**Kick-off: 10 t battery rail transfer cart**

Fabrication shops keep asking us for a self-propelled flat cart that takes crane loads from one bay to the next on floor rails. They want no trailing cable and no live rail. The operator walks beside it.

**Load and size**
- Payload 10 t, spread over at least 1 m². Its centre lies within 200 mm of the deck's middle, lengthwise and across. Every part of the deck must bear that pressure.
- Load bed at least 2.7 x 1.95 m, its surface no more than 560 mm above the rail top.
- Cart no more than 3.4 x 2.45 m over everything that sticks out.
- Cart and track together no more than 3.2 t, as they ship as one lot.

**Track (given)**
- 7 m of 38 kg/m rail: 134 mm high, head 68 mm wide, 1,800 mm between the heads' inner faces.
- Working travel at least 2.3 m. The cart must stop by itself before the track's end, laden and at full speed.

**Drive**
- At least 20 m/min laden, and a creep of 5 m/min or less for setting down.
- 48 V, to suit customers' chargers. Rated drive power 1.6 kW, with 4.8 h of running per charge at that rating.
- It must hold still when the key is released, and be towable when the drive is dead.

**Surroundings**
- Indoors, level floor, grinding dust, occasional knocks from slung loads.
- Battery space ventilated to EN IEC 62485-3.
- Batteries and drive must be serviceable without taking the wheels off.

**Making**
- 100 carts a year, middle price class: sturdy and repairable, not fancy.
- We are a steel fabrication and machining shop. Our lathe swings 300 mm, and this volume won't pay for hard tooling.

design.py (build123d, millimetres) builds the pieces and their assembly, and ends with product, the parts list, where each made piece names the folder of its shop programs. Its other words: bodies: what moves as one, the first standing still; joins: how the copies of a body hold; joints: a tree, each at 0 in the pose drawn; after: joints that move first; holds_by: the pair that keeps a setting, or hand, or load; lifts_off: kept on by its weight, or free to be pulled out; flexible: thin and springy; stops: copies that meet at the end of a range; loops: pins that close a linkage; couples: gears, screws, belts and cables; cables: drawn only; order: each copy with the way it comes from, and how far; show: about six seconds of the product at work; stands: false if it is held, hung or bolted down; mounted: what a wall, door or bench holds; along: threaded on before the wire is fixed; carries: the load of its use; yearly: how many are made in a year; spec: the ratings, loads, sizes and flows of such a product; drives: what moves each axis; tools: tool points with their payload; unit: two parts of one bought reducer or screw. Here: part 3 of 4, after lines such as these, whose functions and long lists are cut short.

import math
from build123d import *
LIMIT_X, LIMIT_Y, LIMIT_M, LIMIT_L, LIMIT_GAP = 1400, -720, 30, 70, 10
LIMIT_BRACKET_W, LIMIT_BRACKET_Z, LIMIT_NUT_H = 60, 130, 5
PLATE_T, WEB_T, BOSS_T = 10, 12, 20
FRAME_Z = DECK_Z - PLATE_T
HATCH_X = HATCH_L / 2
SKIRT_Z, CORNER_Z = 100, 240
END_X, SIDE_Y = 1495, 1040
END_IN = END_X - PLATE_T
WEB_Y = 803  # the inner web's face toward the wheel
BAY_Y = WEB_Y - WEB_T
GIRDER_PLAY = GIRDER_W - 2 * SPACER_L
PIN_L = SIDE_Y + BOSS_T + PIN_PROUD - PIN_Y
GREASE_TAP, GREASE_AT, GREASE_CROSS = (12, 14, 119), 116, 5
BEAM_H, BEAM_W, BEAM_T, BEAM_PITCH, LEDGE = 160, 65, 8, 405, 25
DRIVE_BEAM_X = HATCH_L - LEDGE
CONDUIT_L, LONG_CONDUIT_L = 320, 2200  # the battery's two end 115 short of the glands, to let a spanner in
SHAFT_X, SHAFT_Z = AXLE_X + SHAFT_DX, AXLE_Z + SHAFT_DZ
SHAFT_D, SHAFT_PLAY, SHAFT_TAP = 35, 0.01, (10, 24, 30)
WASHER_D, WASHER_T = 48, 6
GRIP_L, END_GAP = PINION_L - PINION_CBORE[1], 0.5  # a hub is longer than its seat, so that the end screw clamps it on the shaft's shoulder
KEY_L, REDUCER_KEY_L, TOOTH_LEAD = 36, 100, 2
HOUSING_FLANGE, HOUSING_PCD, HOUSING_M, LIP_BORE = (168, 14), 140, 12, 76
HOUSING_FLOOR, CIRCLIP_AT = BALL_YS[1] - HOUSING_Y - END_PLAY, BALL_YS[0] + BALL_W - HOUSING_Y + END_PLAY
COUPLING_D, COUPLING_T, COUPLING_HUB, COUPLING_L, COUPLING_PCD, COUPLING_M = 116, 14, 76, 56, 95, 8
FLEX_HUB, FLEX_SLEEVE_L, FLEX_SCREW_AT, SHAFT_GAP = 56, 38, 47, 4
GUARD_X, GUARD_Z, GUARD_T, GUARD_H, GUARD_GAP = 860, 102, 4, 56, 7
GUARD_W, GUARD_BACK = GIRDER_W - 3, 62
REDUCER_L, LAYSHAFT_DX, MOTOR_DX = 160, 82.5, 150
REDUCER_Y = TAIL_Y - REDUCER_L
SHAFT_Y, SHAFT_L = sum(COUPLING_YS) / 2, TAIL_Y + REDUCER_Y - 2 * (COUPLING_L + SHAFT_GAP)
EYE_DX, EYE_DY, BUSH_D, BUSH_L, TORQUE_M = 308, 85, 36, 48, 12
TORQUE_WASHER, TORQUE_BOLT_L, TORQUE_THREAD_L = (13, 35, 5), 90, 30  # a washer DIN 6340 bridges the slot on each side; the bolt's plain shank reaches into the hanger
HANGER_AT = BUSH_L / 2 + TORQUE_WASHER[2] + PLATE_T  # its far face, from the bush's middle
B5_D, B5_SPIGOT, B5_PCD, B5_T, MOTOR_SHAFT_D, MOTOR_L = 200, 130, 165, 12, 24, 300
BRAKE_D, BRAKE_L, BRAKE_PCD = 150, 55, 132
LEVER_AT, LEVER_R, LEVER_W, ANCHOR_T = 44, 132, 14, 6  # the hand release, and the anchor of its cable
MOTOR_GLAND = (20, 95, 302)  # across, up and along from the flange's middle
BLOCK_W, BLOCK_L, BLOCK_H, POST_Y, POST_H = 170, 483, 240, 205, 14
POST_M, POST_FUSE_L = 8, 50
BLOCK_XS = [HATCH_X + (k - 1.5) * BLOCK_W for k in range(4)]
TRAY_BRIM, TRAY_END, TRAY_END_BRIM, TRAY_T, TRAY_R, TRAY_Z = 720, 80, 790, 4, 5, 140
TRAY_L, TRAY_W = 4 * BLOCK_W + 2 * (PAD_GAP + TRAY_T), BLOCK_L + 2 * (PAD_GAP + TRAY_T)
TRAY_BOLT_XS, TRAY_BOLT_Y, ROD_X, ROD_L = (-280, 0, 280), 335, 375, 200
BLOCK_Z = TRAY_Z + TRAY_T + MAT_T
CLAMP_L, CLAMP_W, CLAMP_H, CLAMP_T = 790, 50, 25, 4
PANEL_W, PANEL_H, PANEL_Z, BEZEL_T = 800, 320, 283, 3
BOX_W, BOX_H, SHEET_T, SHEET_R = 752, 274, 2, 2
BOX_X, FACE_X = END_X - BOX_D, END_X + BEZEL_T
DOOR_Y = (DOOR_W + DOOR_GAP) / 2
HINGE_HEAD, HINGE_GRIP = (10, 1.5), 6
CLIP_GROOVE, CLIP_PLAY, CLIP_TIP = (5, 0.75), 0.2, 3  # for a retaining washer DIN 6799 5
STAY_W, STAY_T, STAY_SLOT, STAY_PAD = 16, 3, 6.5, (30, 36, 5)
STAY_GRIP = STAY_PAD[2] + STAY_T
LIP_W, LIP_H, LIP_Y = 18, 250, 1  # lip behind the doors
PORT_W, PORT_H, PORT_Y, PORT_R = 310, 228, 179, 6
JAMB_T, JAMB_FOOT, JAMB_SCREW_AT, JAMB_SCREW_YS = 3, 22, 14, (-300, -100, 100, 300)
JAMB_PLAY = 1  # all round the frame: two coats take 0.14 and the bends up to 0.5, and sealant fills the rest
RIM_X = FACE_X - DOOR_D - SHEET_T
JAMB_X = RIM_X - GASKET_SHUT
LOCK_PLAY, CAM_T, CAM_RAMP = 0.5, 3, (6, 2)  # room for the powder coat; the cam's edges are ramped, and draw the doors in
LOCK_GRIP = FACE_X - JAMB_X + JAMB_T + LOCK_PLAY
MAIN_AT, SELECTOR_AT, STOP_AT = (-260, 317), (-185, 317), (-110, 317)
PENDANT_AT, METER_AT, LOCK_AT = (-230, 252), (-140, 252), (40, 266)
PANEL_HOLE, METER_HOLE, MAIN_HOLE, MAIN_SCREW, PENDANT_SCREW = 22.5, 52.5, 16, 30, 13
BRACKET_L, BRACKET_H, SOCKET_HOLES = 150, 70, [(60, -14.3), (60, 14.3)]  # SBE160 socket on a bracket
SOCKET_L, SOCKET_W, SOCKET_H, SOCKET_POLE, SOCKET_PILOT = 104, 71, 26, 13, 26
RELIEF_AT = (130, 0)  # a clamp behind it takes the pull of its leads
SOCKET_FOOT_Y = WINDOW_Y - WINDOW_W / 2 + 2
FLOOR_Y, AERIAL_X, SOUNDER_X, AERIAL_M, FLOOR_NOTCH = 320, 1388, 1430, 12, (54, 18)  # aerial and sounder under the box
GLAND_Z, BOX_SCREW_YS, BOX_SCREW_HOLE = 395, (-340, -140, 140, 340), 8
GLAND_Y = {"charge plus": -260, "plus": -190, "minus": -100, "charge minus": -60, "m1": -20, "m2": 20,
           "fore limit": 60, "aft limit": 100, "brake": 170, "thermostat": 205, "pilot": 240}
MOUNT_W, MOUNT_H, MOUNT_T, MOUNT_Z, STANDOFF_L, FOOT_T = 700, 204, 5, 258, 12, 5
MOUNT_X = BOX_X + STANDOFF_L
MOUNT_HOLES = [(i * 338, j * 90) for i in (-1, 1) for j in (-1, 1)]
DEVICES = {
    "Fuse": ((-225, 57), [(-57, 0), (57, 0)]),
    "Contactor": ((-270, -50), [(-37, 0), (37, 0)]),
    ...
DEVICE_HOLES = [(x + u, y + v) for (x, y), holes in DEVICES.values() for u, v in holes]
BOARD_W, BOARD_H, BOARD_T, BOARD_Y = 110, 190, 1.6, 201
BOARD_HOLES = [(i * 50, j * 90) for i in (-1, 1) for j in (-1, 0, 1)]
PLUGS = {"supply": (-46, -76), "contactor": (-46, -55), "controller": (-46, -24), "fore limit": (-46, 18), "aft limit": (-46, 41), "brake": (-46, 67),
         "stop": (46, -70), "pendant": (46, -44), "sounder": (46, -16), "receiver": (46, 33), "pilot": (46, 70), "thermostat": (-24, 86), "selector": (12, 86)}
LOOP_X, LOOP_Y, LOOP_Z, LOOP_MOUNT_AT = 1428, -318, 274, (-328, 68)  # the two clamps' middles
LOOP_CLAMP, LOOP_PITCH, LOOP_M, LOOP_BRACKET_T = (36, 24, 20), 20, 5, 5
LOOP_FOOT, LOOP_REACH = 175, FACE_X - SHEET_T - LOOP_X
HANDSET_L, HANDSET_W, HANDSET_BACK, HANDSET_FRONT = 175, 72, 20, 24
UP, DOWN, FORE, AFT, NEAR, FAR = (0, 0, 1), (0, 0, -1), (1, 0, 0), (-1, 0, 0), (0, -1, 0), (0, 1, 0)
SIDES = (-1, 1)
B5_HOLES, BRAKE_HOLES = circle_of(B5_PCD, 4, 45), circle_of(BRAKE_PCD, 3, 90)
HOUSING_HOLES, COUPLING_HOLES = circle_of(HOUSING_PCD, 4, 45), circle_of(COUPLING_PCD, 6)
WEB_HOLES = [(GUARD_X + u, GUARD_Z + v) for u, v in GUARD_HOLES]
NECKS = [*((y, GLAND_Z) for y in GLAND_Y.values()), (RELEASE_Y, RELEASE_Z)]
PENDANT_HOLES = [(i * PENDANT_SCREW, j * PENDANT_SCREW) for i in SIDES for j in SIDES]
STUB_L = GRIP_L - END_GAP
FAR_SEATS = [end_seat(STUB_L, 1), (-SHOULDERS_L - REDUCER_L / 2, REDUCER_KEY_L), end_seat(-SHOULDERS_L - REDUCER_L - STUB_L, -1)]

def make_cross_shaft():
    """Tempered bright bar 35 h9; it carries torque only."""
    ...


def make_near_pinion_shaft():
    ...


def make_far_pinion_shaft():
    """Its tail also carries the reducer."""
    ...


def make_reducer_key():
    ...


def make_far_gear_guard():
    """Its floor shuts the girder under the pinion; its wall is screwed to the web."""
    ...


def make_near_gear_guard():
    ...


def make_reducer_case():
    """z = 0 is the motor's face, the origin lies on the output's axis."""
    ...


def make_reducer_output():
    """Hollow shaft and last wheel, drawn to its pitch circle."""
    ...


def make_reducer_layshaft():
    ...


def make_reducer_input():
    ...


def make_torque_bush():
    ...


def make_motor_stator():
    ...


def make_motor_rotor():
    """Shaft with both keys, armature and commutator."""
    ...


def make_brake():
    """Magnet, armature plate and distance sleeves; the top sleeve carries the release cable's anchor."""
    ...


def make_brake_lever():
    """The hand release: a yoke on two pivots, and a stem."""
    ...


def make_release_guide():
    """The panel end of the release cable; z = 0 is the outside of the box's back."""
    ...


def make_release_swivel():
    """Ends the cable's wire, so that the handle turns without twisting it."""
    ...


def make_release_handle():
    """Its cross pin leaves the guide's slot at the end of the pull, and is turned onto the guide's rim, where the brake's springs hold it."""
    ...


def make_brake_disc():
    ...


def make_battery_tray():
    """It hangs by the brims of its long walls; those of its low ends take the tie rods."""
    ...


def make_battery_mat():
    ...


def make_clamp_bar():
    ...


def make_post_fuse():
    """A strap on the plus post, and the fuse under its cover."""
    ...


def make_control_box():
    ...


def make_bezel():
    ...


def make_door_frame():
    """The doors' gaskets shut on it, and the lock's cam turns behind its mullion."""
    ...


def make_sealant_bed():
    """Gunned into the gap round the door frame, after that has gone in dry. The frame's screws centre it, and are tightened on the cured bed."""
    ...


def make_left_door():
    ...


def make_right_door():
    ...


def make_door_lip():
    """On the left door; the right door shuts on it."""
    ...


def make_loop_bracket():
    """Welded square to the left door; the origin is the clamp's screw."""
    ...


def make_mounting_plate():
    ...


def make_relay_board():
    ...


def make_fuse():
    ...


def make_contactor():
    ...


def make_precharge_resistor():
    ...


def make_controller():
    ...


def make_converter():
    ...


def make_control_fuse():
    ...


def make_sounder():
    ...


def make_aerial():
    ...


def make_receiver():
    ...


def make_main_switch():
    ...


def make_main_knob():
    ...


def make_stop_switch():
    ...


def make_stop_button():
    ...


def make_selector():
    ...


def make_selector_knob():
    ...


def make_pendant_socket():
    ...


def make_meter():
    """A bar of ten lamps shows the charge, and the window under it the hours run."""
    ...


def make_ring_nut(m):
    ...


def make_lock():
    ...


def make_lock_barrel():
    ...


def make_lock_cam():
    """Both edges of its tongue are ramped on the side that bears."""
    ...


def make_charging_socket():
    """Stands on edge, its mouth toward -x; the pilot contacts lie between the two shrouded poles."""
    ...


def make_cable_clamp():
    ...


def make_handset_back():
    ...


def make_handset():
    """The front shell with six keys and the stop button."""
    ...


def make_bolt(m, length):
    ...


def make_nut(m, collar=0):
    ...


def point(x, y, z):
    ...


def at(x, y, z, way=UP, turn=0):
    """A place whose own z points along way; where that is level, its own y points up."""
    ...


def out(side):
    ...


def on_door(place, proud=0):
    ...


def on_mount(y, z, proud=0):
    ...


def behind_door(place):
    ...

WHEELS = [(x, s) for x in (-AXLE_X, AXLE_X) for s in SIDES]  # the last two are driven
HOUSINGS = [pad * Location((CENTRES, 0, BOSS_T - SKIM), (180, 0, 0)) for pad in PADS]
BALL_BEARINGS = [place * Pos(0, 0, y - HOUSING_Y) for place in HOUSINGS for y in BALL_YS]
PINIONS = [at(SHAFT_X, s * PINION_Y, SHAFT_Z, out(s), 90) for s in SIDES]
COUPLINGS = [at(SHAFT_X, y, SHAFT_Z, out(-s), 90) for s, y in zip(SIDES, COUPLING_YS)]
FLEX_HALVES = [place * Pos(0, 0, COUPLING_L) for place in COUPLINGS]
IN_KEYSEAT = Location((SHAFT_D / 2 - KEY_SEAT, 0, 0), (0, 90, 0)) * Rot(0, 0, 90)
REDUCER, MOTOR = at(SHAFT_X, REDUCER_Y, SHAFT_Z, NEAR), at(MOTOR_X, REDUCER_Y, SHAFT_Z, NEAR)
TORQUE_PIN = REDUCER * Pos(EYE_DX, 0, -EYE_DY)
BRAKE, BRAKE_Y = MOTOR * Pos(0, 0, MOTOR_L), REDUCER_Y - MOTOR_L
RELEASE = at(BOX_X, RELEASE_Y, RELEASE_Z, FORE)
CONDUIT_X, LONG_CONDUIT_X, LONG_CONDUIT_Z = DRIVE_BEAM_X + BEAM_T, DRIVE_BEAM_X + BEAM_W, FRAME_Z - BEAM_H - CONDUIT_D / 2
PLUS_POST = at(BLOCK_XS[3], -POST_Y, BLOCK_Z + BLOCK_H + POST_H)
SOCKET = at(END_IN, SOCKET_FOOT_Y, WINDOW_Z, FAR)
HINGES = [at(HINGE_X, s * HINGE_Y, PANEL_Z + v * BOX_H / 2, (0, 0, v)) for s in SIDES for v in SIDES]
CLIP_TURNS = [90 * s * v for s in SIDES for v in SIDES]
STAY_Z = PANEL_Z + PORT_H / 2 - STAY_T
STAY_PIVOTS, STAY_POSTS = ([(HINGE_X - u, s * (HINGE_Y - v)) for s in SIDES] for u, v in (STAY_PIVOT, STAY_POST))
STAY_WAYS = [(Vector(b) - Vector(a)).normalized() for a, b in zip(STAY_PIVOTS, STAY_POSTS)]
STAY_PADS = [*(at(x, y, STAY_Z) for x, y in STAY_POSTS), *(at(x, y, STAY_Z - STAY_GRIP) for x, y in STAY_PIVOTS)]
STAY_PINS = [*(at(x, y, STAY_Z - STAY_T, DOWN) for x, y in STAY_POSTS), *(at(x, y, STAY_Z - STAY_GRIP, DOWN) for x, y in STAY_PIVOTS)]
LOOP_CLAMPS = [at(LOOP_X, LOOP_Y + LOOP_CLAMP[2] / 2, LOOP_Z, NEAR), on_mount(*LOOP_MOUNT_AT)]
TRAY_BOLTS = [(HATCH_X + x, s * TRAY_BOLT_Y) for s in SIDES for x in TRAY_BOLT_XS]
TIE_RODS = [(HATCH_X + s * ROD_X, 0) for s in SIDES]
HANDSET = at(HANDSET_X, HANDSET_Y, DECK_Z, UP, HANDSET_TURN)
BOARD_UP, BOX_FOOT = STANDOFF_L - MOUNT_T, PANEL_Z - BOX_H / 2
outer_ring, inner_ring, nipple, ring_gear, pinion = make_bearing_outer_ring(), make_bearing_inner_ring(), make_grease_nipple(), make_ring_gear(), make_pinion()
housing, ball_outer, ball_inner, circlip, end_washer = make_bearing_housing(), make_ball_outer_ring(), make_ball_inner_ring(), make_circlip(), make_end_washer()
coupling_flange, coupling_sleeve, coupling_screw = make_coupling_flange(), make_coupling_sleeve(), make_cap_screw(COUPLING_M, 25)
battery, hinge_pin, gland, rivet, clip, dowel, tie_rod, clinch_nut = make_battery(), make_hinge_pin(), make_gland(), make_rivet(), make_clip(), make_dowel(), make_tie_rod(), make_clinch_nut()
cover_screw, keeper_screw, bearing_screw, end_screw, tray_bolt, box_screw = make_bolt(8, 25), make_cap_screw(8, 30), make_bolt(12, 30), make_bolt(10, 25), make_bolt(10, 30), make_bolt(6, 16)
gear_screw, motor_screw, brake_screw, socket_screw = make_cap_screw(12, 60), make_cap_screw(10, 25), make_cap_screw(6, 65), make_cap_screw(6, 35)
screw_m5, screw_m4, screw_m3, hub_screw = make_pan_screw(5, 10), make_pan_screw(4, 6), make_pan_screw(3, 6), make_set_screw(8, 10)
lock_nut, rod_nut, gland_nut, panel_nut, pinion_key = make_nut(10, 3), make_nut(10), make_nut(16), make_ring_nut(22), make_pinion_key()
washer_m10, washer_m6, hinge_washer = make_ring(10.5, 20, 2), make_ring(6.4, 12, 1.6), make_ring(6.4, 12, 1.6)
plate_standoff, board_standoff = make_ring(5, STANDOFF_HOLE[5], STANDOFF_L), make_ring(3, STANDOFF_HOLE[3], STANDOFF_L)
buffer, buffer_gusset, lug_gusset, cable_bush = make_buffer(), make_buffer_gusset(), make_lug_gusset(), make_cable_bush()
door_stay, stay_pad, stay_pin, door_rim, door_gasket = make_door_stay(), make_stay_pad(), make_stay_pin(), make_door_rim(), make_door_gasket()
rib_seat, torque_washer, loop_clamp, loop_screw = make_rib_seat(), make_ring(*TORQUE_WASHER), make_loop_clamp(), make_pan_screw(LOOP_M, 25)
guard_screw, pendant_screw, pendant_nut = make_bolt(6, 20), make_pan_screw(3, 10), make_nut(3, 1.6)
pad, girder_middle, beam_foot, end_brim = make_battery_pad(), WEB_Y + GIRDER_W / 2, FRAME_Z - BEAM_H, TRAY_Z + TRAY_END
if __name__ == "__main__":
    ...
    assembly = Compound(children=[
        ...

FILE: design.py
        *[place * Location((u, v, -HOUSING_FLANGE[1]), (180, 0, 0)) * bearing_screw for place in HOUSINGS for u, v in HOUSING_HOLES],  # Bearing screw
        *[place * ball_outer for place in BALL_BEARINGS],  # Ball outer ring
        *[place * ball_inner for place in BALL_BEARINGS],  # Ball inner ring
        *[place * Pos(0, 0, CIRCLIP_AT) * circlip for place in HOUSINGS],  # Circlip
        PINIONS[0] * make_near_pinion_shaft(),  # Near pinion shaft-1
        PINIONS[1] * make_far_pinion_shaft(),  # Far pinion shaft-1
        *[place * pinion for place in PINIONS],  # Pinion
        *[place * Pos(0, 0, STUB_L - KEY_L / 2) * IN_KEYSEAT * pinion_key for place in PINIONS],  # Pinion key
        PINIONS[1] * Pos(0, 0, FAR_SEATS[1][0]) * IN_KEYSEAT * make_reducer_key(),  # Reducer key-1
        *[place * Pos(0, 0, STUB_L - KEY_L / 2) * IN_KEYSEAT * pinion_key for place in COUPLINGS],  # Coupling key
        *[place * Pos(0, 0, (COUPLING_L + SHAFT_GAP) / 2) * IN_KEYSEAT * pinion_key for place in FLEX_HALVES],  # Coupling key
        *[place * Pos(0, 0, GRIP_L) * end_washer for place in PINIONS + COUPLINGS],  # End washer
        *[place * Pos(0, 0, GRIP_L + WASHER_T) * end_screw for place in PINIONS + COUPLINGS],  # End screw
        *[place * coupling_flange for place in COUPLINGS],  # Coupling flange
        *[place * coupling_sleeve for place in FLEX_HALVES],  # Coupling sleeve
        *[place * Pos(u, v, COUPLING_T) * coupling_screw for place in FLEX_HALVES for u, v in COUPLING_HOLES],  # Coupling screw
        *[place * Location((0, SHAFT_D / 2 + 10, FLEX_SCREW_AT), (-90, 0, 0)) * hub_screw for place in FLEX_HALVES],  # Hub screw
        at(SHAFT_X, SHAFT_Y, SHAFT_Z, FAR, 90) * make_cross_shaft(),  # Cross shaft-1
        REDUCER * make_reducer_case(),  # Reducer case-1
        REDUCER * make_reducer_output(),  # Reducer output-1
        REDUCER * Pos(LAYSHAFT_DX, 0) * make_reducer_layshaft(),  # Reducer layshaft-1
        MOTOR * make_reducer_input(),  # Reducer input-1
        TORQUE_PIN * make_torque_bush(),  # Torque bush-1
        TORQUE_PIN * Pos(0, 0, BUSH_L / 2) * make_bolt(TORQUE_M, TORQUE_BOLT_L),  # Torque bolt-1
        *[TORQUE_PIN * Pos(0, 0, z - HANGER_AT) * torque_washer for z in (PLATE_T, -TORQUE_WASHER[2])],  # Torque washer
        TORQUE_PIN * Location((0, 0, -HANGER_AT - TORQUE_WASHER[2]), (180, 0, 0)) * make_nut(TORQUE_M, 3.6),  # Torque nut-1
        MOTOR * make_motor_stator(),  # Motor stator-1
        MOTOR * make_motor_rotor(),  # Motor rotor-1
        *[MOTOR * Pos(u, v, B5_T) * motor_screw for u, v in B5_HOLES],  # Motor screw
        BRAKE * make_brake(),  # Brake-1
        BRAKE * make_brake_disc(),  # Brake disc-1
        BRAKE * Pos(0, 0, LEVER_AT) * make_brake_lever(),  # Brake lever-1
        *[BRAKE * Pos(u, v, BRAKE_L) * brake_screw for u, v in BRAKE_HOLES],  # Brake screw
        at(GUARD_X, -WEB_Y - GUARD_W / 2, GUARD_Z) * make_near_gear_guard(),  # Near gear guard-1
        at(GUARD_X, WEB_Y + GUARD_W / 2, GUARD_Z) * make_far_gear_guard(),  # Far gear guard-1
        *[at(x, s * (WEB_Y + GUARD_T), z, out(s)) * clinch_nut for s in SIDES for x, z in WEB_HOLES],  # Guard nut
        *[at(x, s * BAY_Y, z, out(-s)) * guard_screw for s in SIDES for x, z in WEB_HOLES],  # Guard screw
        *[at(x, GLAND_Y[n], GLAND_Z, way) * cable_bush for x, way in ((DRIVE_BEAM_X, AFT), (CONDUIT_X + CONDUIT_L, FORE)) for n in ("plus", "minus")],  # Cable bush
        *[at(x, LIMIT_Y, LONG_CONDUIT_Z, way) * cable_bush for x, way in ((LONG_CONDUIT_X - LONG_CONDUIT_L, AFT), (LONG_CONDUIT_X, FORE))],  # Cable bush
        at(HATCH_X, 0, TRAY_Z) * make_battery_tray(),  # Battery tray-1
        *[at(x, y, beam_foot - TRAY_T, DOWN) * washer_m10 for x, y in TRAY_BOLTS],  # Tray washer
        *[at(x, y, beam_foot - TRAY_T - 2, DOWN) * tray_bolt for x, y in TRAY_BOLTS],  # Tray bolt
        *[at(x, y, beam_foot + BEAM_T) * lock_nut for x, y in TRAY_BOLTS],  # Tray nut
        at(HATCH_X, 0, TRAY_Z + TRAY_T) * make_battery_mat(),  # Battery mat-1
        *[at(HATCH_X - u * (TRAY_L / 2 - TRAY_T), -v * (TRAY_W / 2 - TRAY_T), TRAY_Z + TRAY_END / 2 + 2, (u, v, 0)) * pad for u, v, _ in (FORE, AFT, NEAR, FAR)],  # Battery pad
        *[at(x, 0, BLOCK_Z) * battery for x in BLOCK_XS],  # Battery
        PLUS_POST * make_post_fuse(),  # Post fuse-1
        PLUS_POST * Pos(0, 0, 3) * make_bolt(POST_M, 16),  # Post screw-1
        at(HATCH_X, 0, BLOCK_Z + BLOCK_H, FORE) * make_clamp_bar(),  # Clamp bar-1
        *[at(x, y, end_brim - 15 + ROD_L) * tie_rod for x, y in TIE_RODS],  # Tie rod
        *[at(x, y, z, way) * rod_nut for z, way in ((end_brim - TRAY_T, DOWN), (end_brim, UP)) for x, y in TIE_RODS],  # Rod nut
        *[at(x, y, BLOCK_Z + BLOCK_H + CLAMP_T) * lock_nut for x, y in TIE_RODS],  # Clamp nut
        SOCKET * make_charging_socket(),  # Charging socket-1
        SOCKET * Pos(*RELIEF_AT) * make_cable_clamp(),  # Cable clamp-1
        *[SOCKET * Pos(u, v, SOCKET_H) * socket_screw for u, v in (*SOCKET_HOLES, RELIEF_AT)],  # Socket screw
        at(BOX_X, 0, PANEL_Z, FORE) * make_control_box(),  # Control box-1
        at(END_X, 0, PANEL_Z, FORE) * make_bezel(),  # Bezel-1
        *[at(BOX_X + SHEET_T, y, GLAND_Z, FORE) * clinch_nut for y in BOX_SCREW_YS],  # Clinch nut
        *[at(BOX_X - BEAM_T, y, GLAND_Z, AFT) * washer_m6 for y in BOX_SCREW_YS],  # Box washer
        *[at(BOX_X - BEAM_T - 1.6, y, GLAND_Z, AFT) * box_screw for y in BOX_SCREW_YS],  # Box screw
        *[at(BOX_X, y, GLAND_Z, AFT) * gland for y in GLAND_Y.values()],  # Gland
        *[at(BOX_X + SHEET_T, y, z, FORE) * gland_nut for y, z in NECKS],  # Gland nut
        RELEASE * make_release_guide(),  # Release guide-1
        RELEASE * make_release_swivel(),  # Release swivel-1
        RELEASE * make_release_handle(),  # Release handle-1
        *[at(BOX_X, y, MOUNT_Z + z, FORE) * plate_standoff for y, z in MOUNT_HOLES],  # Plate standoff
        on_mount(0, 0, -MOUNT_T) * make_mounting_plate(),  # Mounting plate-1
        *[on_mount(y, z) * screw_m5 for y, z in MOUNT_HOLES],  # Plate screw
        on_mount(*DEVICES["Fuse"][0]) * make_fuse(),  # Fuse-1
        on_mount(*DEVICES["Contactor"][0]) * make_contactor(),  # Contactor-1
        on_mount(*DEVICES["Precharge resistor"][0]) * make_precharge_resistor(),  # Precharge resistor-1
        on_mount(*DEVICES["Controller"][0]) * make_controller(),  # Controller-1
        on_mount(*DEVICES["Converter"][0]) * make_converter(),  # Converter-1
        on_mount(*DEVICES["Control fuse"][0]) * make_control_fuse(),  # Control fuse-1
        on_mount(*DEVICES["Receiver"][0]) * make_receiver(),  # Receiver-1

        *[on_mount(y, z, FOOT_T) * screw_m5 for y, z in DEVICE_HOLES],  # Device screw
        *[on_mount(BOARD_Y + y, z, -MOUNT_T) * board_standoff for y, z in BOARD_HOLES],  # Board standoff
        on_mount(BOARD_Y, 0, BOARD_UP) * make_relay_board(),  # Relay board-1
        *[on_mount(BOARD_Y + y, z, BOARD_UP + BOARD_T) * screw_m3 for y, z in BOARD_HOLES],  # Board screw
        at(AERIAL_X, FLOOR_Y, BOX_FOOT, DOWN) * make_aerial(),  # Aerial-1
        at(AERIAL_X, FLOOR_Y, BOX_FOOT + SHEET_T) * make_ring_nut(AERIAL_M),  # Aerial nut-1
        at(SOUNDER_X, FLOOR_Y, BOX_FOOT, DOWN) * make_sounder(),  # Sounder-1
        at(SOUNDER_X, FLOOR_Y, BOX_FOOT + SHEET_T) * panel_nut,  # Sounder nut-1
        at(JAMB_X, 0, PANEL_Z, AFT) * make_door_frame(),  # Door frame-1
        at(JAMB_X, 0, PANEL_Z, AFT) * make_sealant_bed(),  # Sealant bed-1
        *[at(JAMB_X - JAMB_SCREW_AT, y, PANEL_Z + v * BOX_H / 2, (0, 0, v)) * screw_m4 for v in SIDES for y in JAMB_SCREW_YS],  # Frame screw
        at(FACE_X, -DOOR_Y, PANEL_Z, AFT) * make_left_door(),  # Left door-1
        at(FACE_X, DOOR_Y, PANEL_Z, AFT) * make_right_door(),  # Right door-1
        *[at(RIM_X, s * PORT_Y, PANEL_Z, FORE, 90 - 90 * s) * door_rim for s in SIDES],  # Door rim
        *[at(RIM_X, s * PORT_Y, PANEL_Z, AFT) * door_gasket for s in SIDES],  # Door gasket
        at(RIM_X, LIP_Y, PANEL_Z, AFT) * make_door_lip(),  # Door lip-1
        *[place * hinge_pin for place in HINGES],  # Hinge pin
        *[place * Pos(0, 0, -SHEET_T - 1.8) * hinge_washer for place in HINGES],  # Hinge washer
        *[place * Pos(0, 0, -HINGE_GRIP - CLIP_PLAY - 0.72) * Rot(0, 0, turn) * clip for place, turn in zip(HINGES, CLIP_TURNS)],  # Hinge clip
        *[at(x, y, STAY_Z - STAY_T, UP, math.degrees(math.atan2(way.Y, way.X))) * door_stay for (x, y), way in zip(STAY_PIVOTS, STAY_WAYS)],  # Door stay
        *[place * stay_pad for place in STAY_PADS],  # Stay pad
        *[place * stay_pin for place in STAY_PINS],  # Stay pin
        *[place * Pos(0, 0, -STAY_GRIP - CLIP_PLAY - 0.72) * clip for place in STAY_PINS],  # Stay clip
        LOOP_CLAMPS[0] * Pos(0, 0, -LOOP_BRACKET_T) * make_loop_bracket(),  # Loop bracket-1
        *[place * loop_clamp for place in LOOP_CLAMPS],  # Loop clamp
        *[place * Pos(0, 0, LOOP_CLAMP[2]) * loop_screw for place in LOOP_CLAMPS],  # Loop screw
        on_door(MAIN_AT) * make_main_switch(),  # Main switch-1
        on_door(MAIN_AT) * make_main_knob(),  # Main knob-1
        *[on_door(MAIN_AT) * Pos(s * MAIN_SCREW, 0) * screw_m5 for s in SIDES],  # Switch screw
        on_door(SELECTOR_AT) * make_selector(),  # Selector-1
        on_door(SELECTOR_AT) * make_selector_knob(),  # Selector knob-1
        on_door(STOP_AT) * make_stop_switch(),  # Stop switch-1
        on_door(STOP_AT) * make_stop_button(),  # Stop button-1
        on_door(PENDANT_AT) * make_pendant_socket(),  # Pendant socket-1
        *[on_door(PENDANT_AT) * Pos(u, v, 3) * pendant_screw for u, v in PENDANT_HOLES],  # Pendant screw
        *[behind_door(PENDANT_AT) * Pos(u, v) * pendant_nut for u, v in PENDANT_HOLES],  # Pendant nut
        on_door(METER_AT) * make_meter(),  # Battery meter-1
        behind_door(METER_AT) * make_ring_nut(52),  # Meter nut-1
        *[behind_door(place) * panel_nut for place in (SELECTOR_AT, STOP_AT, LOCK_AT)],  # Panel nut
        on_door(LOCK_AT) * make_lock(),  # Lock-1
        on_door(LOCK_AT) * make_lock_barrel(),  # Lock barrel-1
        on_door(LOCK_AT, -LOCK_GRIP - CAM_T) * make_lock_cam(),  # Lock cam-1
        at(FACE_X - LOCK_GRIP - CAM_T, *LOCK_AT, AFT) * screw_m5,  # Cam screw-1
        HANDSET * make_handset_back(),  # Handset back-1
        HANDSET * Pos(0, 0, HANDSET_BACK) * make_handset(),  # Handset-1
    ])


# ---------------------------------------------------------------- product

YELLOW, BLUE, BLACK = "#f4b800 paint", "#2f6db8 paint", "black paint"
S235, C45, CRMO = "mild steel S235", "steel C45", "alloy steel 42CrMo4"


def each(name, first, last=None):
    """The copies 1 to first, or first to last."""
    return [f"{name}-{k}" for k in (range(first, last + 1) if last else range(1, first + 1))]


def thread(m, pitch, start, end, male=False):
    return {"male": male, "d": m, "pitch": pitch, "from": list(start), "to": list(end)}


def made(name, material, finish):
    return {name: {"folder": name.lower().replace(" ", "_"), "material": material, "finish": finish}}


def unit(sold_as, finish, material, grams, *threads):
    return {"bought": sold_as, "finish": finish, "material": material, "grams": grams, **({"threads": list(threads)} if threads else {})}


def put(copies, way, travel):
    return {"put": [copies] if isinstance(copies, str) else copies, "from": list(way), "travel": travel}


def led(copies, *moves):
    """Copies that come in by several straight moves, told from their place outward."""
    return {"put": [copies] if isinstance(copies, str) else copies, "path": [list(move) for move in moves]}


def copies_in(steps):
    return [c for step in steps for c in (copies_in(step["steps"]) if "group" in step else step["put"]) if not c.startswith("@")]


def cable(d, finish, corners, riders=0, on="left door", to="cart", bend=3.3):
    """A cable that bends round its corners at so many diameters; the first corners may ride on a moving body, and the last on another."""
    corners, through = [Vector(point(*c)) for c in corners], []
    ways = [(b - a).normalized() for a, b in zip(corners, corners[1:])]
    for k, corner in enumerate(corners):
        body = on if k < riders else to if k == len(corners) - 1 else "cart"
        before, after = ways[max(k - 1, 0)], ways[min(k, len(ways) - 1)]
        lead = bend * d * math.tan(math.radians(before.get_angle(after)) / 2)
        for place, way in [(corner - before * lead, before), (corner + after * lead, after)] if lead > 1 else [(corner, after)]:
            through.append([body, [round(v, 1) for v in place], [round(v, 3) for v in way]])
    return {"d": d, "finish": finish, "through": through}


def through_gland(name, x_from, x_to):
    """The straight run of a cable through its gland."""
    return [(x, GLAND_Y[name], GLAND_Z) for x in (x_from, x_to)]


def plug(name, x):
    """A cable's last two corners, down to its plug on the relay board."""
    y, z = PLUGS[name]
    return [(level, BOARD_Y + y, MOUNT_Z + z) for level in (x, MOUNT_X + STANDOFF_L + BOARD_T + 1)]


def door_lead(d, start, z, column, floor_x, end):
    """A lead from the left door: along it at the height z, down inside the frame beside the hinge, where it twists, and along the box's floor."""
    floor = BOX_FOOT + SHEET_T + JAMB_PLAY + JAMB_T + d / 2
    corners = [*start, (*column, z)]
    return cable(d, "grey plastic", [*corners, (*column, floor), (floor_x, -280, floor), (floor_x, end[0][1], floor), *end], len(corners))


def loop_lead(start, side, bight, end):
    """A 16 mm2 lead from the main switch, down through the door's clamp, round its loop and up through the other clamp; side picks its hole in both.
    It hangs 310 or more between the clamps, where the open door needs 270."""
    shift, jaw = side * LOOP_PITCH / 2, LOOP_CLAMP[1] / 2
    down, up = (LOOP_X + shift, LOOP_Y), (MOUNT_X + MOUNT_T + LOOP_CLAMP[2] / 2, LOOP_MOUNT_AT[0] + shift)
    on_the_door = [*start, (*down, start[-1][2]), (*down, LOOP_Z - jaw)]
    hanging = [(*place, LOOP_FOOT) for place in (down, *bight, up)]
    return cable(9, RED_LEAD, [*on_the_door, *hanging, (*up, MOUNT_Z + LOOP_MOUNT_AT[1] - jaw), (*up, end[0][2]), *end], len(on_the_door))


def beam_lead(name, x, start, y):
    """A lead that enters the box beam's throat at y, lies on its lower flange, and goes through its gland to the relay board."""
    lying = FRAME_Z - BEAM_H + BEAM_T + 3
    return cable(5, "grey plastic", [*start, (1195, y - 40, lying), (x, y, lying), (x, GLAND_Y[name], lying), *through_gland(name, x, 1360), *plug(name, 1360)])


def wheel_steps(w):
    """Wheel w (1 to 4) with its bearings, spacers, covers and seals, and its gear if it is driven. A seal slides back first over its spacer's chamfer."""
    s, steps = WHEELS[w - 1][1], [{"put": [f"Wheel-{w}"]}]
    for k, way in ((2 * w - 1, out(-s)), (2 * w, out(s))):
        steps += [put([f"Bearing outer ring-{k}", f"Bearing inner ring-{k}"], way, 45), put(f"Spacer-{k}", way, 90),
                  {"group": f"cover {k}", "steps": [{"put": [f"Hub cover-{k}"]}, put(f"Shaft seal-{k}", out(-way[1]), 25)]},
                  put(f"@cover {k}", way, 60), put(each("Cover screw", 4 * k - 3, 4 * k), way, 65)]
    if w > 2:
        steps += [put(f"Dowel-{w - 2}", out(-s), 30), put(f"Ring gear-{w - 2}", out(-s), 70), put(each("Gear screw", 6 * w - 17, 6 * w - 12), out(-s), 80)]
    return [{"group": f"wheel {w}", "steps": steps}, led(f"@wheel {w}", (0, s * GIRDER_PLAY / 2, 0), (0, 0, -260)), put(f"Axle pin-{w}", out(s), PIN_L + 10),
            put(f"Grease nipple-{w}", out(-s), 20), put(f"Keeper-{w}", out(-s), 30), put(each("Keeper screw", 3 * w - 2, 3 * w), out(-s), 40)]


def hub_steps(k, key, hub, way):
    """A keyed hub, clamped on its shoulder by end screw k."""
    return [put(key, UP, 15), put(hub, way, 60), put(f"End washer-{k}", way, 25), put(f"End screw-{k}", way, 45)]


def pinion_steps(k, shaft):
    """Pinion k (1 or 2) is built into its housing on the bench, and slides through the drive pad into mesh."""
    outward, inward = out(SIDES[k - 1]), out(-SIDES[k - 1])
    rings = [[f"Ball outer ring-{n}", f"Ball inner ring-{n}"] for n in (2 * k - 1, 2 * k)]
    return [{"group": f"pinion {k}", "steps": [
        {"put": [f"Bearing housing-{k}"]},
        {"group": f"shaft {k}", "steps": [{"put": [shaft]}, put(rings[0], outward, 80), put(rings[1], inward, 240)]},
        put(f"@shaft {k}", outward, 390), put(f"Circlip-{k}", outward, 60), *hub_steps(k, f"Pinion key-{k}", f"Pinion-{k}", outward)]},
        led(f"@pinion {k}", [110 * v for v in inward], (0, 0, -260)), led(each("Bearing screw", 4 * k - 3, 4 * k), [360 * v for v in inward], (0, 0, -260))]


def wheel_body(w):
    gear = [f"Dowel-{w - 2}", f"Ring gear-{w - 2}", *each("Gear screw", 6 * w - 17, 6 * w - 12)] if w > 2 else []
    return [f"Wheel-{w}", *(c for n in ("Bearing outer ring", "Hub cover", "Shaft seal") for c in each(n, 2 * w - 1, 2 * w)), *each("Cover screw", 8 * w - 7, 8 * w), *gear]


# The frame is welded upside down on the deck plates.
FRAME_STEPS = [
    {"put": ["Deck plate-1"]}, put("Hatch deck plate-1", FORE, 20), put(each("Inner web", 2), DOWN, 20), put("Cross beam-1", DOWN, 320),
    *(step for k in (1, 2, 3) for step in (put(each("Stiffener", 3 * k - 2, 3 * k), DOWN, 400), led(f"Cross beam-{k + 1}", (70, 0, 0), (0, 0, -400)))),
    put("Drive beam-1", DOWN, 400),
    *(step for k, inward in ((1, FAR), (2, NEAR)) for step in (
        {"group": f"hatch beam {k}", "steps": [{"put": [f"Hatch beam-{k}"]}, put(each("Rib seat", 2 * k - 1, 2 * k), inward, 70),
                                                 put(f"Outer hatch beam-{k}", out(-inward[1]), 70)]}, put(f"@hatch beam {k}", DOWN, 400))),
    led(each("Conduit", 2), (70, 0, 0), (0, 0, -400)), led("Box beam-1", (70, 0, 0), (0, 0, -400)),
    put("Long conduit-1", DOWN, 240), put(each("Limit bracket", 2), DOWN, 50), put("Hanger-1", DOWN, 250),
    put(each("Inner boss", 2), DOWN, 140), put(each("Drive pad", 2), DOWN, 220),
    put([*each("Diaphragm", 6), *each("Lug diaphragm", 4)], DOWN, 400), put(["Near side plate-1", "Side plate-1"], DOWN, 400),
    put(each("Girder flange", 2), DOWN, 110), put("End plate-1", AFT, 30), put("Panel end plate-1", FORE, 30), put("Knob guard-1", FORE, 30), put("Socket bracket-1", DOWN, 220),
    put(each("Buffer gusset", 4), DOWN, 80),
    put(["Axle boss-1", "Axle boss-3", "Lug-1", "Lug-2"], NEAR, 70), put(["Axle boss-2", "Axle boss-4", "Lug-3", "Lug-4"], FAR, 70),
    put(each("Lug gusset", 4), NEAR, 70), put(each("Lug gusset", 5, 8), FAR, 70),
]
# The doors are locked onto their frame on the bench, and go into the box with it.
DOOR_STEPS = [
    {"put": ["Door frame-1"]}, put(each("Stay pad", 2), AFT, 30),
    {"group": "left door", "steps": [
        {"put": ["Left door-1"]}, put(["Stay pad-3", "Loop bracket-1"], AFT, 30), put("Door rim-1", AFT, 80), put("Door lip-1", AFT, 10), put("Door gasket-1", AFT, 80),
        put("Loop clamp-1", NEAR, 30), put("Loop screw-1", NEAR, 40), put("Main switch-1", AFT, 100), put(each("Switch screw", 2), FORE, 20), put("Main knob-1", FORE, 30),
        put(["Selector-1", "Selector knob-1"], FORE, 60), put(["Stop switch-1", "Stop button-1"], FORE, 60), put(each("Panel nut", 2), AFT, 60),
        put(["Pendant socket-1", "Battery meter-1"], FORE, 60), put(each("Pendant screw", 4), FORE, 60), put("Meter nut-1", AFT, 60),
        put(each("Pendant nut", 4), AFT, 80), put("Door stay-1", AFT, 40), put("Stay pin-3", DOWN, 20), put("Stay clip-3", AFT, 30)]},
    {"group": "right door", "steps": [
        {"put": ["Right door-1"]}, put("Stay pad-4", AFT, 30), put("Door rim-2", AFT, 30), put("Door gasket-2", AFT, 30),
        put(["Lock-1", "Lock barrel-1"], FORE, 50), put("Panel nut-3", AFT, 40), put("Door stay-2", AFT, 40), put("Stay pin-4", DOWN, 20), put("Stay clip-4", AFT, 30)]},
    put("@left door", FORE, 180), put("@right door", FORE, 180),
    put(each("Stay pin", 2), DOWN, 20), put(each("Stay clip", 2), AFT, 30), put("Lock cam-1", AFT, 40), put("Cam screw-1", AFT, 40),
]
BOX_STEPS = [
    {"put": ["Control box-1"]}, put("Bezel-1", FORE, 20), put(each("Clinch nut", 4), FORE, 210), put(each("Plate standoff", 4), AFT, 20),
    put(each("Gland", len(GLAND_Y)), AFT, 20), put("Release guide-1", AFT, 100), put(each("Gland nut", len(NECKS)), FORE, 210),
    put(["Release swivel-1", "Release handle-1"], FORE, 200),
    {"group": "mounting plate", "steps": [
        {"put": ["Mounting plate-1"]}, put(each("Board standoff", len(BOARD_HOLES)), AFT, 20), put([f"{name}-1" for name in DEVICES], FORE, 20),
        put(each("Device screw", len(DEVICE_HOLES)), FORE, 130), put("Relay board-1", FORE, 130), put(each("Board screw", len(BOARD_HOLES)), FORE, 130),
        put("Loop clamp-2", FORE, 130), put("Loop screw-2", FORE, 130)]},
    put("@mounting plate", FORE, 210), put(each("Plate screw", 4), FORE, 210),
    put(["Aerial-1", "Sounder-1"], DOWN, 55), led("Aerial nut-1", (0, 0, 60), (130, 0, 0)), led("Sounder nut-1", (0, 0, 60), (100, 0, 0)),
    {"group": "doors", "steps": DOOR_STEPS}, put("@doors", FORE, 180), put(each("Frame screw", 4), DOWN, 35), put(each("Frame screw", 5, 8), UP, 35),
    put(each("Hinge washer", 4), FORE, 30), put(["Hinge pin-1", "Hinge pin-3"], DOWN, 35), put(["Hinge pin-2", "Hinge pin-4"], UP, 35),
    put(each("Hinge clip", 2), FAR, 40), put(each("Hinge clip", 3, 4), NEAR, 40), {"put": ["Sealant bed-1"], "in_place": "poured"},
]
DRIVE_STEPS = [
    *pinion_steps(1, "Near pinion shaft-1"), *pinion_steps(2, "Far pinion shaft-1"), put("Reducer key-1", UP, 15),
    {"group": "gear motor", "steps": [
        {"put": ["Reducer case-1", "Reducer output-1", "Reducer layshaft-1", "Reducer input-1"]}, put("Torque bush-1", FAR, 60),
        put(["Motor stator-1", "Motor rotor-1"], NEAR, 60), put(each("Motor screw", 4), NEAR, 350),
        put(["Brake-1", "Brake disc-1", "Brake lever-1"], NEAR, 40), put(each("Brake screw", 3), NEAR, 75)]},
    led("@gear motor", (0, -215, 0), (0, 0, -320)),
    put("Torque washer-1", DOWN, 200), put("Torque bolt-1", NEAR, 100), put("Torque washer-2", FAR, 40), put("Torque nut-1", FAR, 30),
    *(step for k, s in ((1, -1), (2, 1)) for step in hub_steps(k + 2, f"Coupling key-{k}", f"Coupling flange-{k}", out(-s))),
    {"group": "cross shaft", "steps": [
        {"put": ["Cross shaft-1"]}, put(each("Coupling key", 3, 4), UP, 15), put("Coupling sleeve-1", NEAR, 60), put("Coupling sleeve-2", FAR, 60),
        put("Hub screw-1", FORE, 20), put("Hub screw-2", AFT, 20)]},
    put("@cross shaft", DOWN, 240),
    *(step for k, s in ((1, 1), (7, -1)) for step in (
        led(each("Coupling screw", k, k + 2), (0, 70 * s, 0), (60 * s, 0, 0), (0, 0, -240)), led(each("Coupling screw", k + 3, k + 5), (0, 70 * s, 0), (0, 0, -240)))),
]
GUARDS = ("Near gear guard-1", "Far gear guard-1")
CART_STEPS = [
    *FRAME_STEPS, put("Rating plate-1", NEAR, 10), put(each("Rivet", 4), NEAR, 20),
    put(["Charging socket-1", "Cable clamp-1"], DOWN, 220), put(each("Socket screw", 3), FAR, 45), led(each("Cable bush", 2), (-20, 0, 0), (0, 0, 130)),
    led(["Cable bush-3", "Cable bush-4", "Cable bush-6"], (20, 0, 0), (0, 0, -320)), led("Cable bush-5", (-20, 0, 0), (0, 0, -240)),
    put(each("Limit switch", 2), DOWN, 80), put(each("Limit nut", 2), DOWN, 40), led(each("Limit nut", 3, 4), (0, 0, 40), (0, 70, 0), (0, 0, -120)),
    {"group": "control box", "steps": BOX_STEPS}, put("@control box", FORE, 240), *(led(each(name, 4), (-100, 0, 0), (0, 0, -320)) for name in ("Box washer", "Box screw")),
    *(step for w in (1, 2, 3, 4) for step in wheel_steps(w)), *DRIVE_STEPS,
    *(step for k, s, guard in ((1, -1, GUARDS[0]), (3, 1, GUARDS[1])) for step in (
        {"group": f"guard {k}", "steps": [{"put": [guard]}, put(each("Guard nut", k, k + 1), out(s), 15)]},
        put(f"@guard {k}", DOWN, 220), put(each("Guard screw", k, k + 1), out(-s), 30))),
    {"group": "tray", "steps": [
        {"put": ["Battery tray-1"]}, put("Battery mat-1", UP, 200), put(each("Battery pad", 4), UP, 200),
        put(each("Tie rod", 2), UP, 130), put(each("Rod nut", 3, 4), UP, 200), put(each("Rod nut", 2), DOWN, 90)]},
    put("@tray", DOWN, 340), put(each("Tray washer", 6), DOWN, 250), put(each("Tray bolt", 6), DOWN, 250),
    led(each("Tray nut", 3), (0, 0, 25), (0, 70, 0), (0, 0, 150)), led(each("Tray nut", 4, 6), (0, 0, 25), (0, -70, 0), (0, 0, 150)),
    *(put(block_copy, UP, 370) for block_copy in each("Battery", 4)), put("Clamp bar-1", UP, 130), put(each("Clamp nut", 2), UP, 130),
    put("Post fuse-1", UP, 110), put("Post screw-1", UP, 120),
    {"group": "hatch", "steps": [{"put": ["Hatch-1"]}, put(each("Hatch rib", 2), DOWN, 20), put("Hatch screw-1", UP, 25)]}, put("@hatch", UP, 80),
    put(["Handset back-1", "Handset-1"], UP, 30),
]

MOVING = {
    **{f"wheel {w}": wheel_body(w) for w in (1, 2, 3, 4)},
    "cross shaft": ["Cross shaft-1", "Near pinion shaft-1", "Far pinion shaft-1", "Reducer key-1", "Reducer output-1", *each("Coupling screw", 12),
                    *(c for n in ("Pinion key", "Pinion", "Coupling flange", "Coupling sleeve", "Hub screw") for c in each(n, 2)),
                    *(c for n in ("Ball inner ring", "Coupling key", "End washer", "End screw") for c in each(n, 4))],
    "layshaft": ["Reducer layshaft-1"],
    "rotor": ["Motor rotor-1", "Reducer input-1", "Brake disc-1"],
    "left door": ["Left door-1", "Door lip-1", "Main switch-1", *each("Switch screw", 2), "Selector-1", "Stop switch-1", *each("Panel nut", 2),
                  "Pendant socket-1", *each("Pendant screw", 4), *each("Pendant nut", 4), "Battery meter-1", "Meter nut-1",
                  "Door rim-1", "Door gasket-1", "Stay pad-3", "Stay pin-3", "Stay clip-3", "Loop bracket-1", "Loop clamp-1", "Loop screw-1"],
    "right door": ["Right door-1", "Lock-1", "Panel nut-3", "Door rim-2", "Door gasket-2", "Stay pad-4", "Stay pin-4", "Stay clip-4"],
    "left stay": ["Door stay-1"], "right stay": ["Door stay-2"],
    "lock barrel": ["Lock barrel-1", "Lock cam-1", "Cam screw-1"],
    "main knob": ["Main knob-1"], "selector knob": ["Selector knob-1"], "stop button": ["Stop button-1"],
    "release swivel": ["Release swivel-1"], "release handle": ["Release handle-1"], "brake lever": ["Brake lever-1"],
}

# MAG fillet welds. The deck's seam is a bevelled butt weld, ground flush; drawn with square edges and without beads
DECK, HATCH_DECK, SIDE_PLATES = "Deck plate-1", "Hatch deck plate-1", ("Near side plate-1", "Side plate-1")
BEAMS = [*each("Cross beam", 4), "Drive beam-1", "Box beam-1"]
WELDS = [
    (DECK, HATCH_DECK), (DECK, "End plate-1"), (HATCH_DECK, "Panel end plate-1"), ("Socket bracket-1", "Panel end plate-1"), ("Knob guard-1", "Panel end plate-1"),
    *((web, other) for web in (*SIDE_PLATES, *each("Inner web", 2)) for other in (DECK, HATCH_DECK, "End plate-1", "Panel end plate-1")),
    *((beam, web) for beam in BEAMS for web in each("Inner web", 2)),
    *((beam, DECK) for beam in BEAMS[:4]), *((beam, HATCH_DECK) for beam in BEAMS[4:]),
    *((beam, other) for beam in (*each("Hatch beam", 2), *each("Outer hatch beam", 2)) for other in ("Cross beam-4", "Drive beam-1", HATCH_DECK)),
    *((f"Outer hatch beam-{k}", f"Hatch beam-{k}") for k in (1, 2)),
    *((f"Rib seat-{k + 1}", f"Hatch beam-{k // 2 + 1}") for k in range(4)),
    *((f"Stiffener-{k + 1}", other) for k in range(9) for other in (DECK, BEAMS[k // 3], BEAMS[k // 3 + 1])),
    *((tube, "Drive beam-1") for tube in each("Conduit", 2)), *(("Long conduit-1", beam) for beam in BEAMS[:5]), ("Hanger-1", "Box beam-1"),
    *((bracket, "Inner web-1") for bracket in each("Limit bracket", 2)),
    *((piece, web) for k in (0, 1) for web in (SIDE_PLATES[k], f"Inner web-{k + 1}")
      for piece in (f"Girder flange-{k + 1}", *each("Diaphragm", 3 * k + 1, 3 * k + 3), *each("Lug diaphragm", 2 * k + 1, 2 * k + 2))),
    *((f"Lug-{k + 1}", other) for k in range(4) for other in (SIDE_PLATES[k // 2], (DECK, HATCH_DECK)[k % 2])),
    *((f"Lug gusset-{k + 1}", other) for k in range(8) for other in (SIDE_PLATES[k // 4], f"Lug-{k // 2 + 1}")),
    *((f"Buffer gusset-{k + 1}", other) for k in range(4) for other in (SIDE_PLATES[k // 2], f"Inner web-{k // 2 + 1}", ("End plate-1", "Panel end plate-1")[k % 2])),
    *((f"Axle boss-{k + 1}", SIDE_PLATES[k % 2]) for k in range(4)),
    *((f"{name}-{k}", f"Inner web-{k}") for name in ("Inner boss", "Drive pad") for k in (1, 2)),
    *((rib, "Hatch-1") for rib in each("Hatch rib", 2)), ("Bezel-1", "Control box-1"), ("Door lip-1", "Door rim-1"),
    *((pad, "Door frame-1") for pad in each("Stay pad", 2)), ("Loop bracket-1", "Left door-1"),
    *((piece, door) for k, door in ((1, "Left door-1"), (2, "Right door-1")) for piece in (f"Door rim-{k}", f"Stay pad-{k + 2}")),
]

RED_LEAD, BLACK_LEAD, GREY_LEAD = "red rubber", "black rubber", "grey plastic"
POST_Z, NEAR_POST, FAR_POST = BLOCK_Z + BLOCK_H + 8, -POST_Y, POST_Y
LEAD_Y, LEAD_Z = REDUCER_Y - MOTOR_GLAND[2], SHAFT_Z + MOTOR_GLAND[1]
SOCKET_X, SOCKET_Y = END_IN - SOCKET_L, SOCKET_FOOT_Y + SOCKET_H / 2
FUSED_Z, LIMIT_TOP, PULL_Z = BLOCK_Z + BLOCK_H + POST_H + 11, SKIRT_Z + LIMIT_L, SHAFT_Z + LEVER_R

ROLLER_BEARING, BALL_BEARING = "spherical roller bearing 22214, 70 x 125 x 31", "sealed ball bearing 6209-2RS, 45 x 85 x 19"
GEARBOX, DC_MOTOR = "shaft-mounted helical reducer 20:1, 600 N m, hollow shaft 35, input B5 200", "DC traction motor 48 V 1.6 kW 1500 rpm, B5 flange, with thermostat"
DISC_BRAKE = "spring-applied disc brake 16 N m, 24 V 30 W, with hand release, its cable anchor and its microswitch"
RADIO, PULL_CABLE = "radio handset, 6 keys and stop, with its cells", "pull cable with twist-lock T-handle, M16 neck"
ISOLATOR, STOP = "push-pull battery isolator switch 48 V 125 A", "emergency stop switch 22 mm, 24 V 3 A, latching"
SELECTOR, LOCK = "selector switch 22 mm, two changeover contacts, 24 V 3 A", "quarter-turn cabinet lock 22 mm"
RAIL_STOP = "clamp-on rail stop for 38 kg/m rail, with cellular buffer 100 x 150"
NECK, PANEL_THREAD = thread(22, 1, (0, 0, 0), (0, 0, -16), male=True), thread(22, 1, (0, 0, 0), (0, 0, 6))

product = {
    "name": "10 t battery rail transfer cart",
    "yearly": 100,
    "pieces": {
        **{k: v for name in ("Deck plate", "Hatch deck plate", "Hatch", "Hatch rib", "Rib seat", "Near side plate", "Side plate", "Inner web", "End plate", "Panel end plate",
                             "Girder flange", "Diaphragm", "Lug diaphragm", "Cross beam", "Drive beam", "Box beam", "Hatch beam", "Outer hatch beam", "Knob guard", "Stiffener", "Conduit", "Lug",
                             "Axle boss", "Inner boss", "Drive pad", "Hanger", "Socket bracket", "Lug gusset", "Buffer gusset", "Long conduit", "Limit bracket",
                             "Near gear guard", "Far gear guard") for k, v in made(name, S235, YELLOW).items()},
        **made("Rating plate", "aluminium 5052-H32", BLACK),
        **made("Wheel", CRMO, BLACK), **made("Axle pin", CRMO, "blackened steel"), **made("Keeper", S235, "zinc steel"),
        **made("Spacer", C45, "blackened steel"), **made("Hub cover", C45, BLACK),
        **made("Ring gear", C45, "blackened steel"), **made("Pinion", CRMO, "blackened steel"), **made("Cross shaft", CRMO, "steel"),
        **made("Near pinion shaft", CRMO, "steel"), **made("Far pinion shaft", CRMO, "steel"), **made("Bearing housing", "cast iron", BLACK),
        **made("End washer", S235, "blackened steel"), **made("Striker", S235, "#85766c paint"), **made("Door gasket", "foam", "black rubber"),
        **made("Battery tray", S235, BLACK), **made("Battery mat", "rubber EPDM", "black rubber"), **made("Battery pad", "foam", "black rubber"),
        **made("Clamp bar", S235, BLACK),
        **{k: v for name in ("Control box", "Bezel", "Door frame", "Left door", "Right door", "Door rim", "Door lip", "Stay pad", "Loop bracket")
           for k, v in made(name, S235, BLUE).items()},
        **made("Hinge pin", "stainless steel 303", "stainless steel"), **made("Stay pin", "stainless steel 303", "stainless steel"),
        **made("Mounting plate", S235, "zinc steel"), **made("Door stay", S235, "zinc steel"), **made("Relay board", "FR4", "green plastic"),
        "Rail": unit("rail 38 kg/m, 7 m, web drilled to order", "#85766c paint", "steel", 271000),
        "Rail stop": unit(RAIL_STOP, "#85766c paint", "steel", 14000), "Buffer": unit(RAIL_STOP, "black rubber", "rubber", 900),
        "Bearing outer ring": unit(ROLLER_BEARING, "steel", "steel", 650), "Bearing inner ring": unit(ROLLER_BEARING, "steel", "steel", 900),
        "Shaft seal": unit("radial shaft seal 80 x 100 x 10 NBR", "black rubber", "rubber NBR", 45),
        "Grease nipple": unit("straight grease nipple M12, long neck", "zinc steel", "steel", 18, thread(GREASE_TAP[0], 1.75, (0, 0, 0), (0, 0, -10), male=True)),
        "Ball outer ring": unit(BALL_BEARING, "steel", "steel", 180), "Ball inner ring": unit(BALL_BEARING, "steel", "steel", 240),
        "Circlip": {**unit("internal retaining clip DIN 472 85 x 3", "blackened steel", "spring steel", 35), "flexible": True},
        "Coupling flange": unit("gear coupling 1100 N m, rigid half, bore 35", "blackened steel", "steel", 2000,
                                *(thread(COUPLING_M, 1.25, (u, v, COUPLING_L), (u, v, COUPLING_L - COUPLING_T)) for u, v in COUPLING_HOLES)),
        "Coupling sleeve": unit("gear coupling 1100 N m, flexible half with crowned hub, bore 35", "blackened steel", "steel", 1900,
                                thread(8, 1.25, (0, FLEX_HUB / 2, FLEX_SCREW_AT), (0, SHAFT_D / 2, FLEX_SCREW_AT))),
        **{name: unit("parallel key DIN 6885 B 10x8x36", "steel", "steel", 23) for name in ("Pinion key", "Coupling key")},
        "Reducer key": unit("parallel key DIN 6885 A 10x8x100", "steel", "steel", 61),
        "Reducer case": unit(GEARBOX, "#4d6a8a paint", "cast iron", 18000, *(thread(10, 1.5, (MOTOR_DX + u, v, 0), (MOTOR_DX + u, v, -16)) for u, v in B5_HOLES)),
        "Reducer output": unit(GEARBOX, "steel", "steel", 5200), "Reducer layshaft": unit(GEARBOX, "steel", "steel", 2300), "Reducer input": unit(GEARBOX, "steel", "steel", 450),
        "Torque bush": unit("rubber-metal bush 12 x 36 x 48", "black rubber", "steel", 150),
        "Torque bolt": unit("hexagon bolt ISO 4014 M12x90, 8.8", "zinc steel", "steel", 95,
                            thread(TORQUE_M, 1.75, (0, 0, TORQUE_THREAD_L - TORQUE_BOLT_L), (0, 0, -TORQUE_BOLT_L), male=True)),
        "Torque washer": unit("hardened washer DIN 6340 13 x 35 x 5", "blackened steel", "steel", 33),
        "Motor stator": unit(DC_MOTOR, "#4d6a8a paint", "steel", 20000, *(thread(6, 1, (u, v, MOTOR_L), (u, v, MOTOR_L - 14)) for u, v in BRAKE_HOLES)),
        "Motor rotor": unit(DC_MOTOR, "copper", "steel", 10000),
        "Brake": unit(DISC_BRAKE, "zinc steel", "steel", 3600), "Brake disc": unit(DISC_BRAKE, "dark grey paint", "steel", 400),
        "Brake lever": unit(DISC_BRAKE, "zinc steel", "steel", 200),
        "Release guide": unit(PULL_CABLE, "zinc steel", "steel", 120, thread(16, 1.5, (0, 0, 0), (0, 0, 14), male=True)),
        "Release swivel": unit(PULL_CABLE, "zinc steel", "steel", 6), "Release handle": unit(PULL_CABLE, "#d0202c plastic", "steel", 50),
        "Limit switch": unit("inductive limit switch M30, range 15, 24 V 0.2 A, PNP break output", "chrome", "brass", 160,
                             thread(LIMIT_M, 1.5, (0, 0, 0), (0, 0, LIMIT_L - 10), male=True)),
        "Limit nut": unit("thin nut M30x1.5", "chrome", "brass", 17, thread(LIMIT_M, 1.5, (0, 0, 0), (0, 0, LIMIT_NUT_H))),
        "Battery": unit("sealed lead-acid traction battery 12 V 160 Ah", "dark grey plastic", "ABS", 50000,
                        *(thread(POST_M, 1.25, (0, s * POST_Y, BLOCK_H + POST_H), (0, s * POST_Y, BLOCK_H)) for s in SIDES)),
        "Post fuse": unit("terminal fuse 160 A 80 V on its strap", "black plastic", "copper", 70),
        "Precharge resistor": unit("aluminium-clad resistor 220 ohm 25 W", "aluminium", "aluminium", 30),
        "Fuse": unit("fuse ANL 100 A 80 V in its holder", "black plastic", "PA6-GF30", 150),
        "Contactor": unit("line contactor 48 V 125 A, coil 24 V 8 W, with an auxiliary break contact", "black plastic", "PA6-GF30", 450),
        "Controller": unit("reversing DC motor controller 48 V 150 A, with ramps and a 0 to 5 V speed input", "black plastic", "aluminium", 1700),
        "Converter": unit("DC-DC converter 48 V to 24 V 5 A", "aluminium", "aluminium", 300),
        "Control fuse": unit("fuse 5 A 80 V in its holder", "black plastic", "PA6-GF30", 30),
        "Sounder": unit("warning sounder 22 mm, 24 V 1 W", "black plastic", "ABS", 30, NECK), "Sounder nut": unit("ring nut M22x1", "zinc steel", "steel", 12, PANEL_THREAD),
        "Aerial": unit("puck aerial 433 MHz", "black plastic", "ABS", 60, thread(AERIAL_M, 1, (0, 0, 0), (0, 0, -14), male=True)),
        "Aerial nut": unit("ring nut M12x1", "zinc steel", "steel", 8, thread(AERIAL_M, 1, (0, 0, 0), (0, 0, 6))),
        "Cable clamp": unit("cable clamp for 2 x 9 mm and 5 mm", "black plastic", "PA6", 30), "Cable bush": unit("push-in cable bush 25 mm", "black rubber", "rubber EPDM", 6),
        "Sealant bed": unit("polyurethane sealant, 40 ml from a cartridge", "grey plastic", "TPU", 50),
        "Loop clamp": unit("twin cable clamp for 2 x 9 mm, 20 apart", "black plastic", "PA6", 15),
        "Receiver": unit("radio receiver 24 V 3 W with stop, start, direction and speed relays", "#e0592a plastic", "PA6-GF30", 550),
        "Main switch": unit(ISOLATOR, "black plastic", "PA6-GF30", 380, *(thread(5, 0.8, (s * MAIN_SCREW, 0, -SHEET_T), (s * MAIN_SCREW, 0, -10)) for s in SIDES)),
        "Main knob": unit(ISOLATOR, "#b5121b plastic", "PA6", 50),
        "Stop switch": unit(STOP, "#f0a040 plastic", "PA6", 45, NECK), "Stop button": unit(STOP, "#d0202c plastic", "PA6", 15),
        "Selector": unit(SELECTOR, "chrome", "zinc", 55, NECK), "Selector knob": unit(SELECTOR, "black plastic", "PA6", 8),
        "Pendant socket": unit("flanged 6-pin socket 24 V 5 A for a pendant", "chrome", "zinc", 45),
        "Battery meter": unit("battery meter 48 V, 52 mm", "black plastic", "ABS", 70, thread(52, 1.5, (0, 0, 0), (0, 0, -42), male=True)),
        "Meter nut": unit("ring nut M52x1.5", "black plastic", "PA6", 5, thread(52, 1.5, (0, 0, 0), (0, 0, 6))),
        "Panel nut": unit("ring nut M22x1", "zinc steel", "steel", 12, PANEL_THREAD),
        "Lock": unit(LOCK, "chrome", "zinc", 100, NECK), "Lock barrel": unit(LOCK, "blackened steel", "zinc", 25, thread(5, 0.8, (0, 0, 0.2 - LOCK_GRIP - CAM_T), (0, 0, 8 - LOCK_GRIP))),
        "Lock cam": unit("ramped cam 36 mm for a quarter-turn lock", "zinc steel", "steel", 17),
        "Charging socket": unit("finger-safe charging connector SBE160, 48 V 160 A, with two pilot contacts", "#d0202c plastic", "PC", 220),
        "Handset": unit(RADIO, "#e8603c plastic", "PA6-GF30", 150), "Handset back": unit(RADIO, "dark grey plastic", "PA6-GF30", 130),

        **{name: {"bought": size} for name, size in {
            "Rivet": "RIVET 3x13", "Keeper screw": "ISO4762 M8x30", "Cover screw": "ISO4017 M8x25", "Dowel": "ISO2338 12x40", "Gear screw": "ISO4762 M12x60",
            "End screw": "ISO4017 M10x25", "Coupling screw": "ISO4762 M8x25", "Bearing screw": "ISO4017 M12x30", "Hub screw": "ISO4026 M8x10",
            "Striker bolt": "ISO4017 M10x35", "Striker nut": "ISO7040 M10", "Post screw": "ISO4017 M8x16",
            "Torque nut": "ISO7040 M12", "Motor screw": "ISO4762 M10x25", "Brake screw": "ISO4762 M6x65",
            "Tray washer": "ISO7089 M10", "Tray bolt": "ISO4017 M10x30", "Tray nut": "ISO7040 M10", "Tie rod": "ROD M10x200", "Rod nut": "ISO4032 M10",
            "Socket screw": "ISO4762 M6x35", "Clinch nut": "CLINCH M6", "Box washer": "ISO7089 M6", "Box screw": "ISO4017 M6x16", "Gland": "GLAND M16",
            "Gland nut": "ISO4035 M16x1.5", "Plate standoff": "STANDOFF M5x12", "Plate screw": "ISO7045 M5x10", "Device screw": "ISO7045 M5x10",
            "Board standoff": "STANDOFF M3x12", "Board screw": "ISO7045 M3x6", "Frame screw": "ISO7045 M4x6", "Hinge washer": "NYLON M6",
            "Hinge clip": "DIN6799 5", "Stay clip": "DIN6799 5", "Switch screw": "ISO7045 M5x10", "Pendant screw": "ISO7045 M3x10", "Cam screw": "ISO7045 M5x10",
            "Pendant nut": "ISO10511 M3", "Hatch screw": "ISO4026 M10x10", "Clamp nut": "ISO7040 M10", "Guard nut": "CLINCH M6", "Guard screw": "ISO4017 M6x20", "Loop screw": "ISO7045 M5x25"}.items()},
    },
    "bodies": {
        "track": [*each("Rail", 2), *each("Rail stop", 4), *each("Buffer", 4), *each("Striker", 2), *each("Striker bolt", 4), *each("Striker nut", 4)],
        "cart": [c for c in copies_in(CART_STEPS) if not any(c in body for body in MOVING.values())],
        **MOVING,
    },
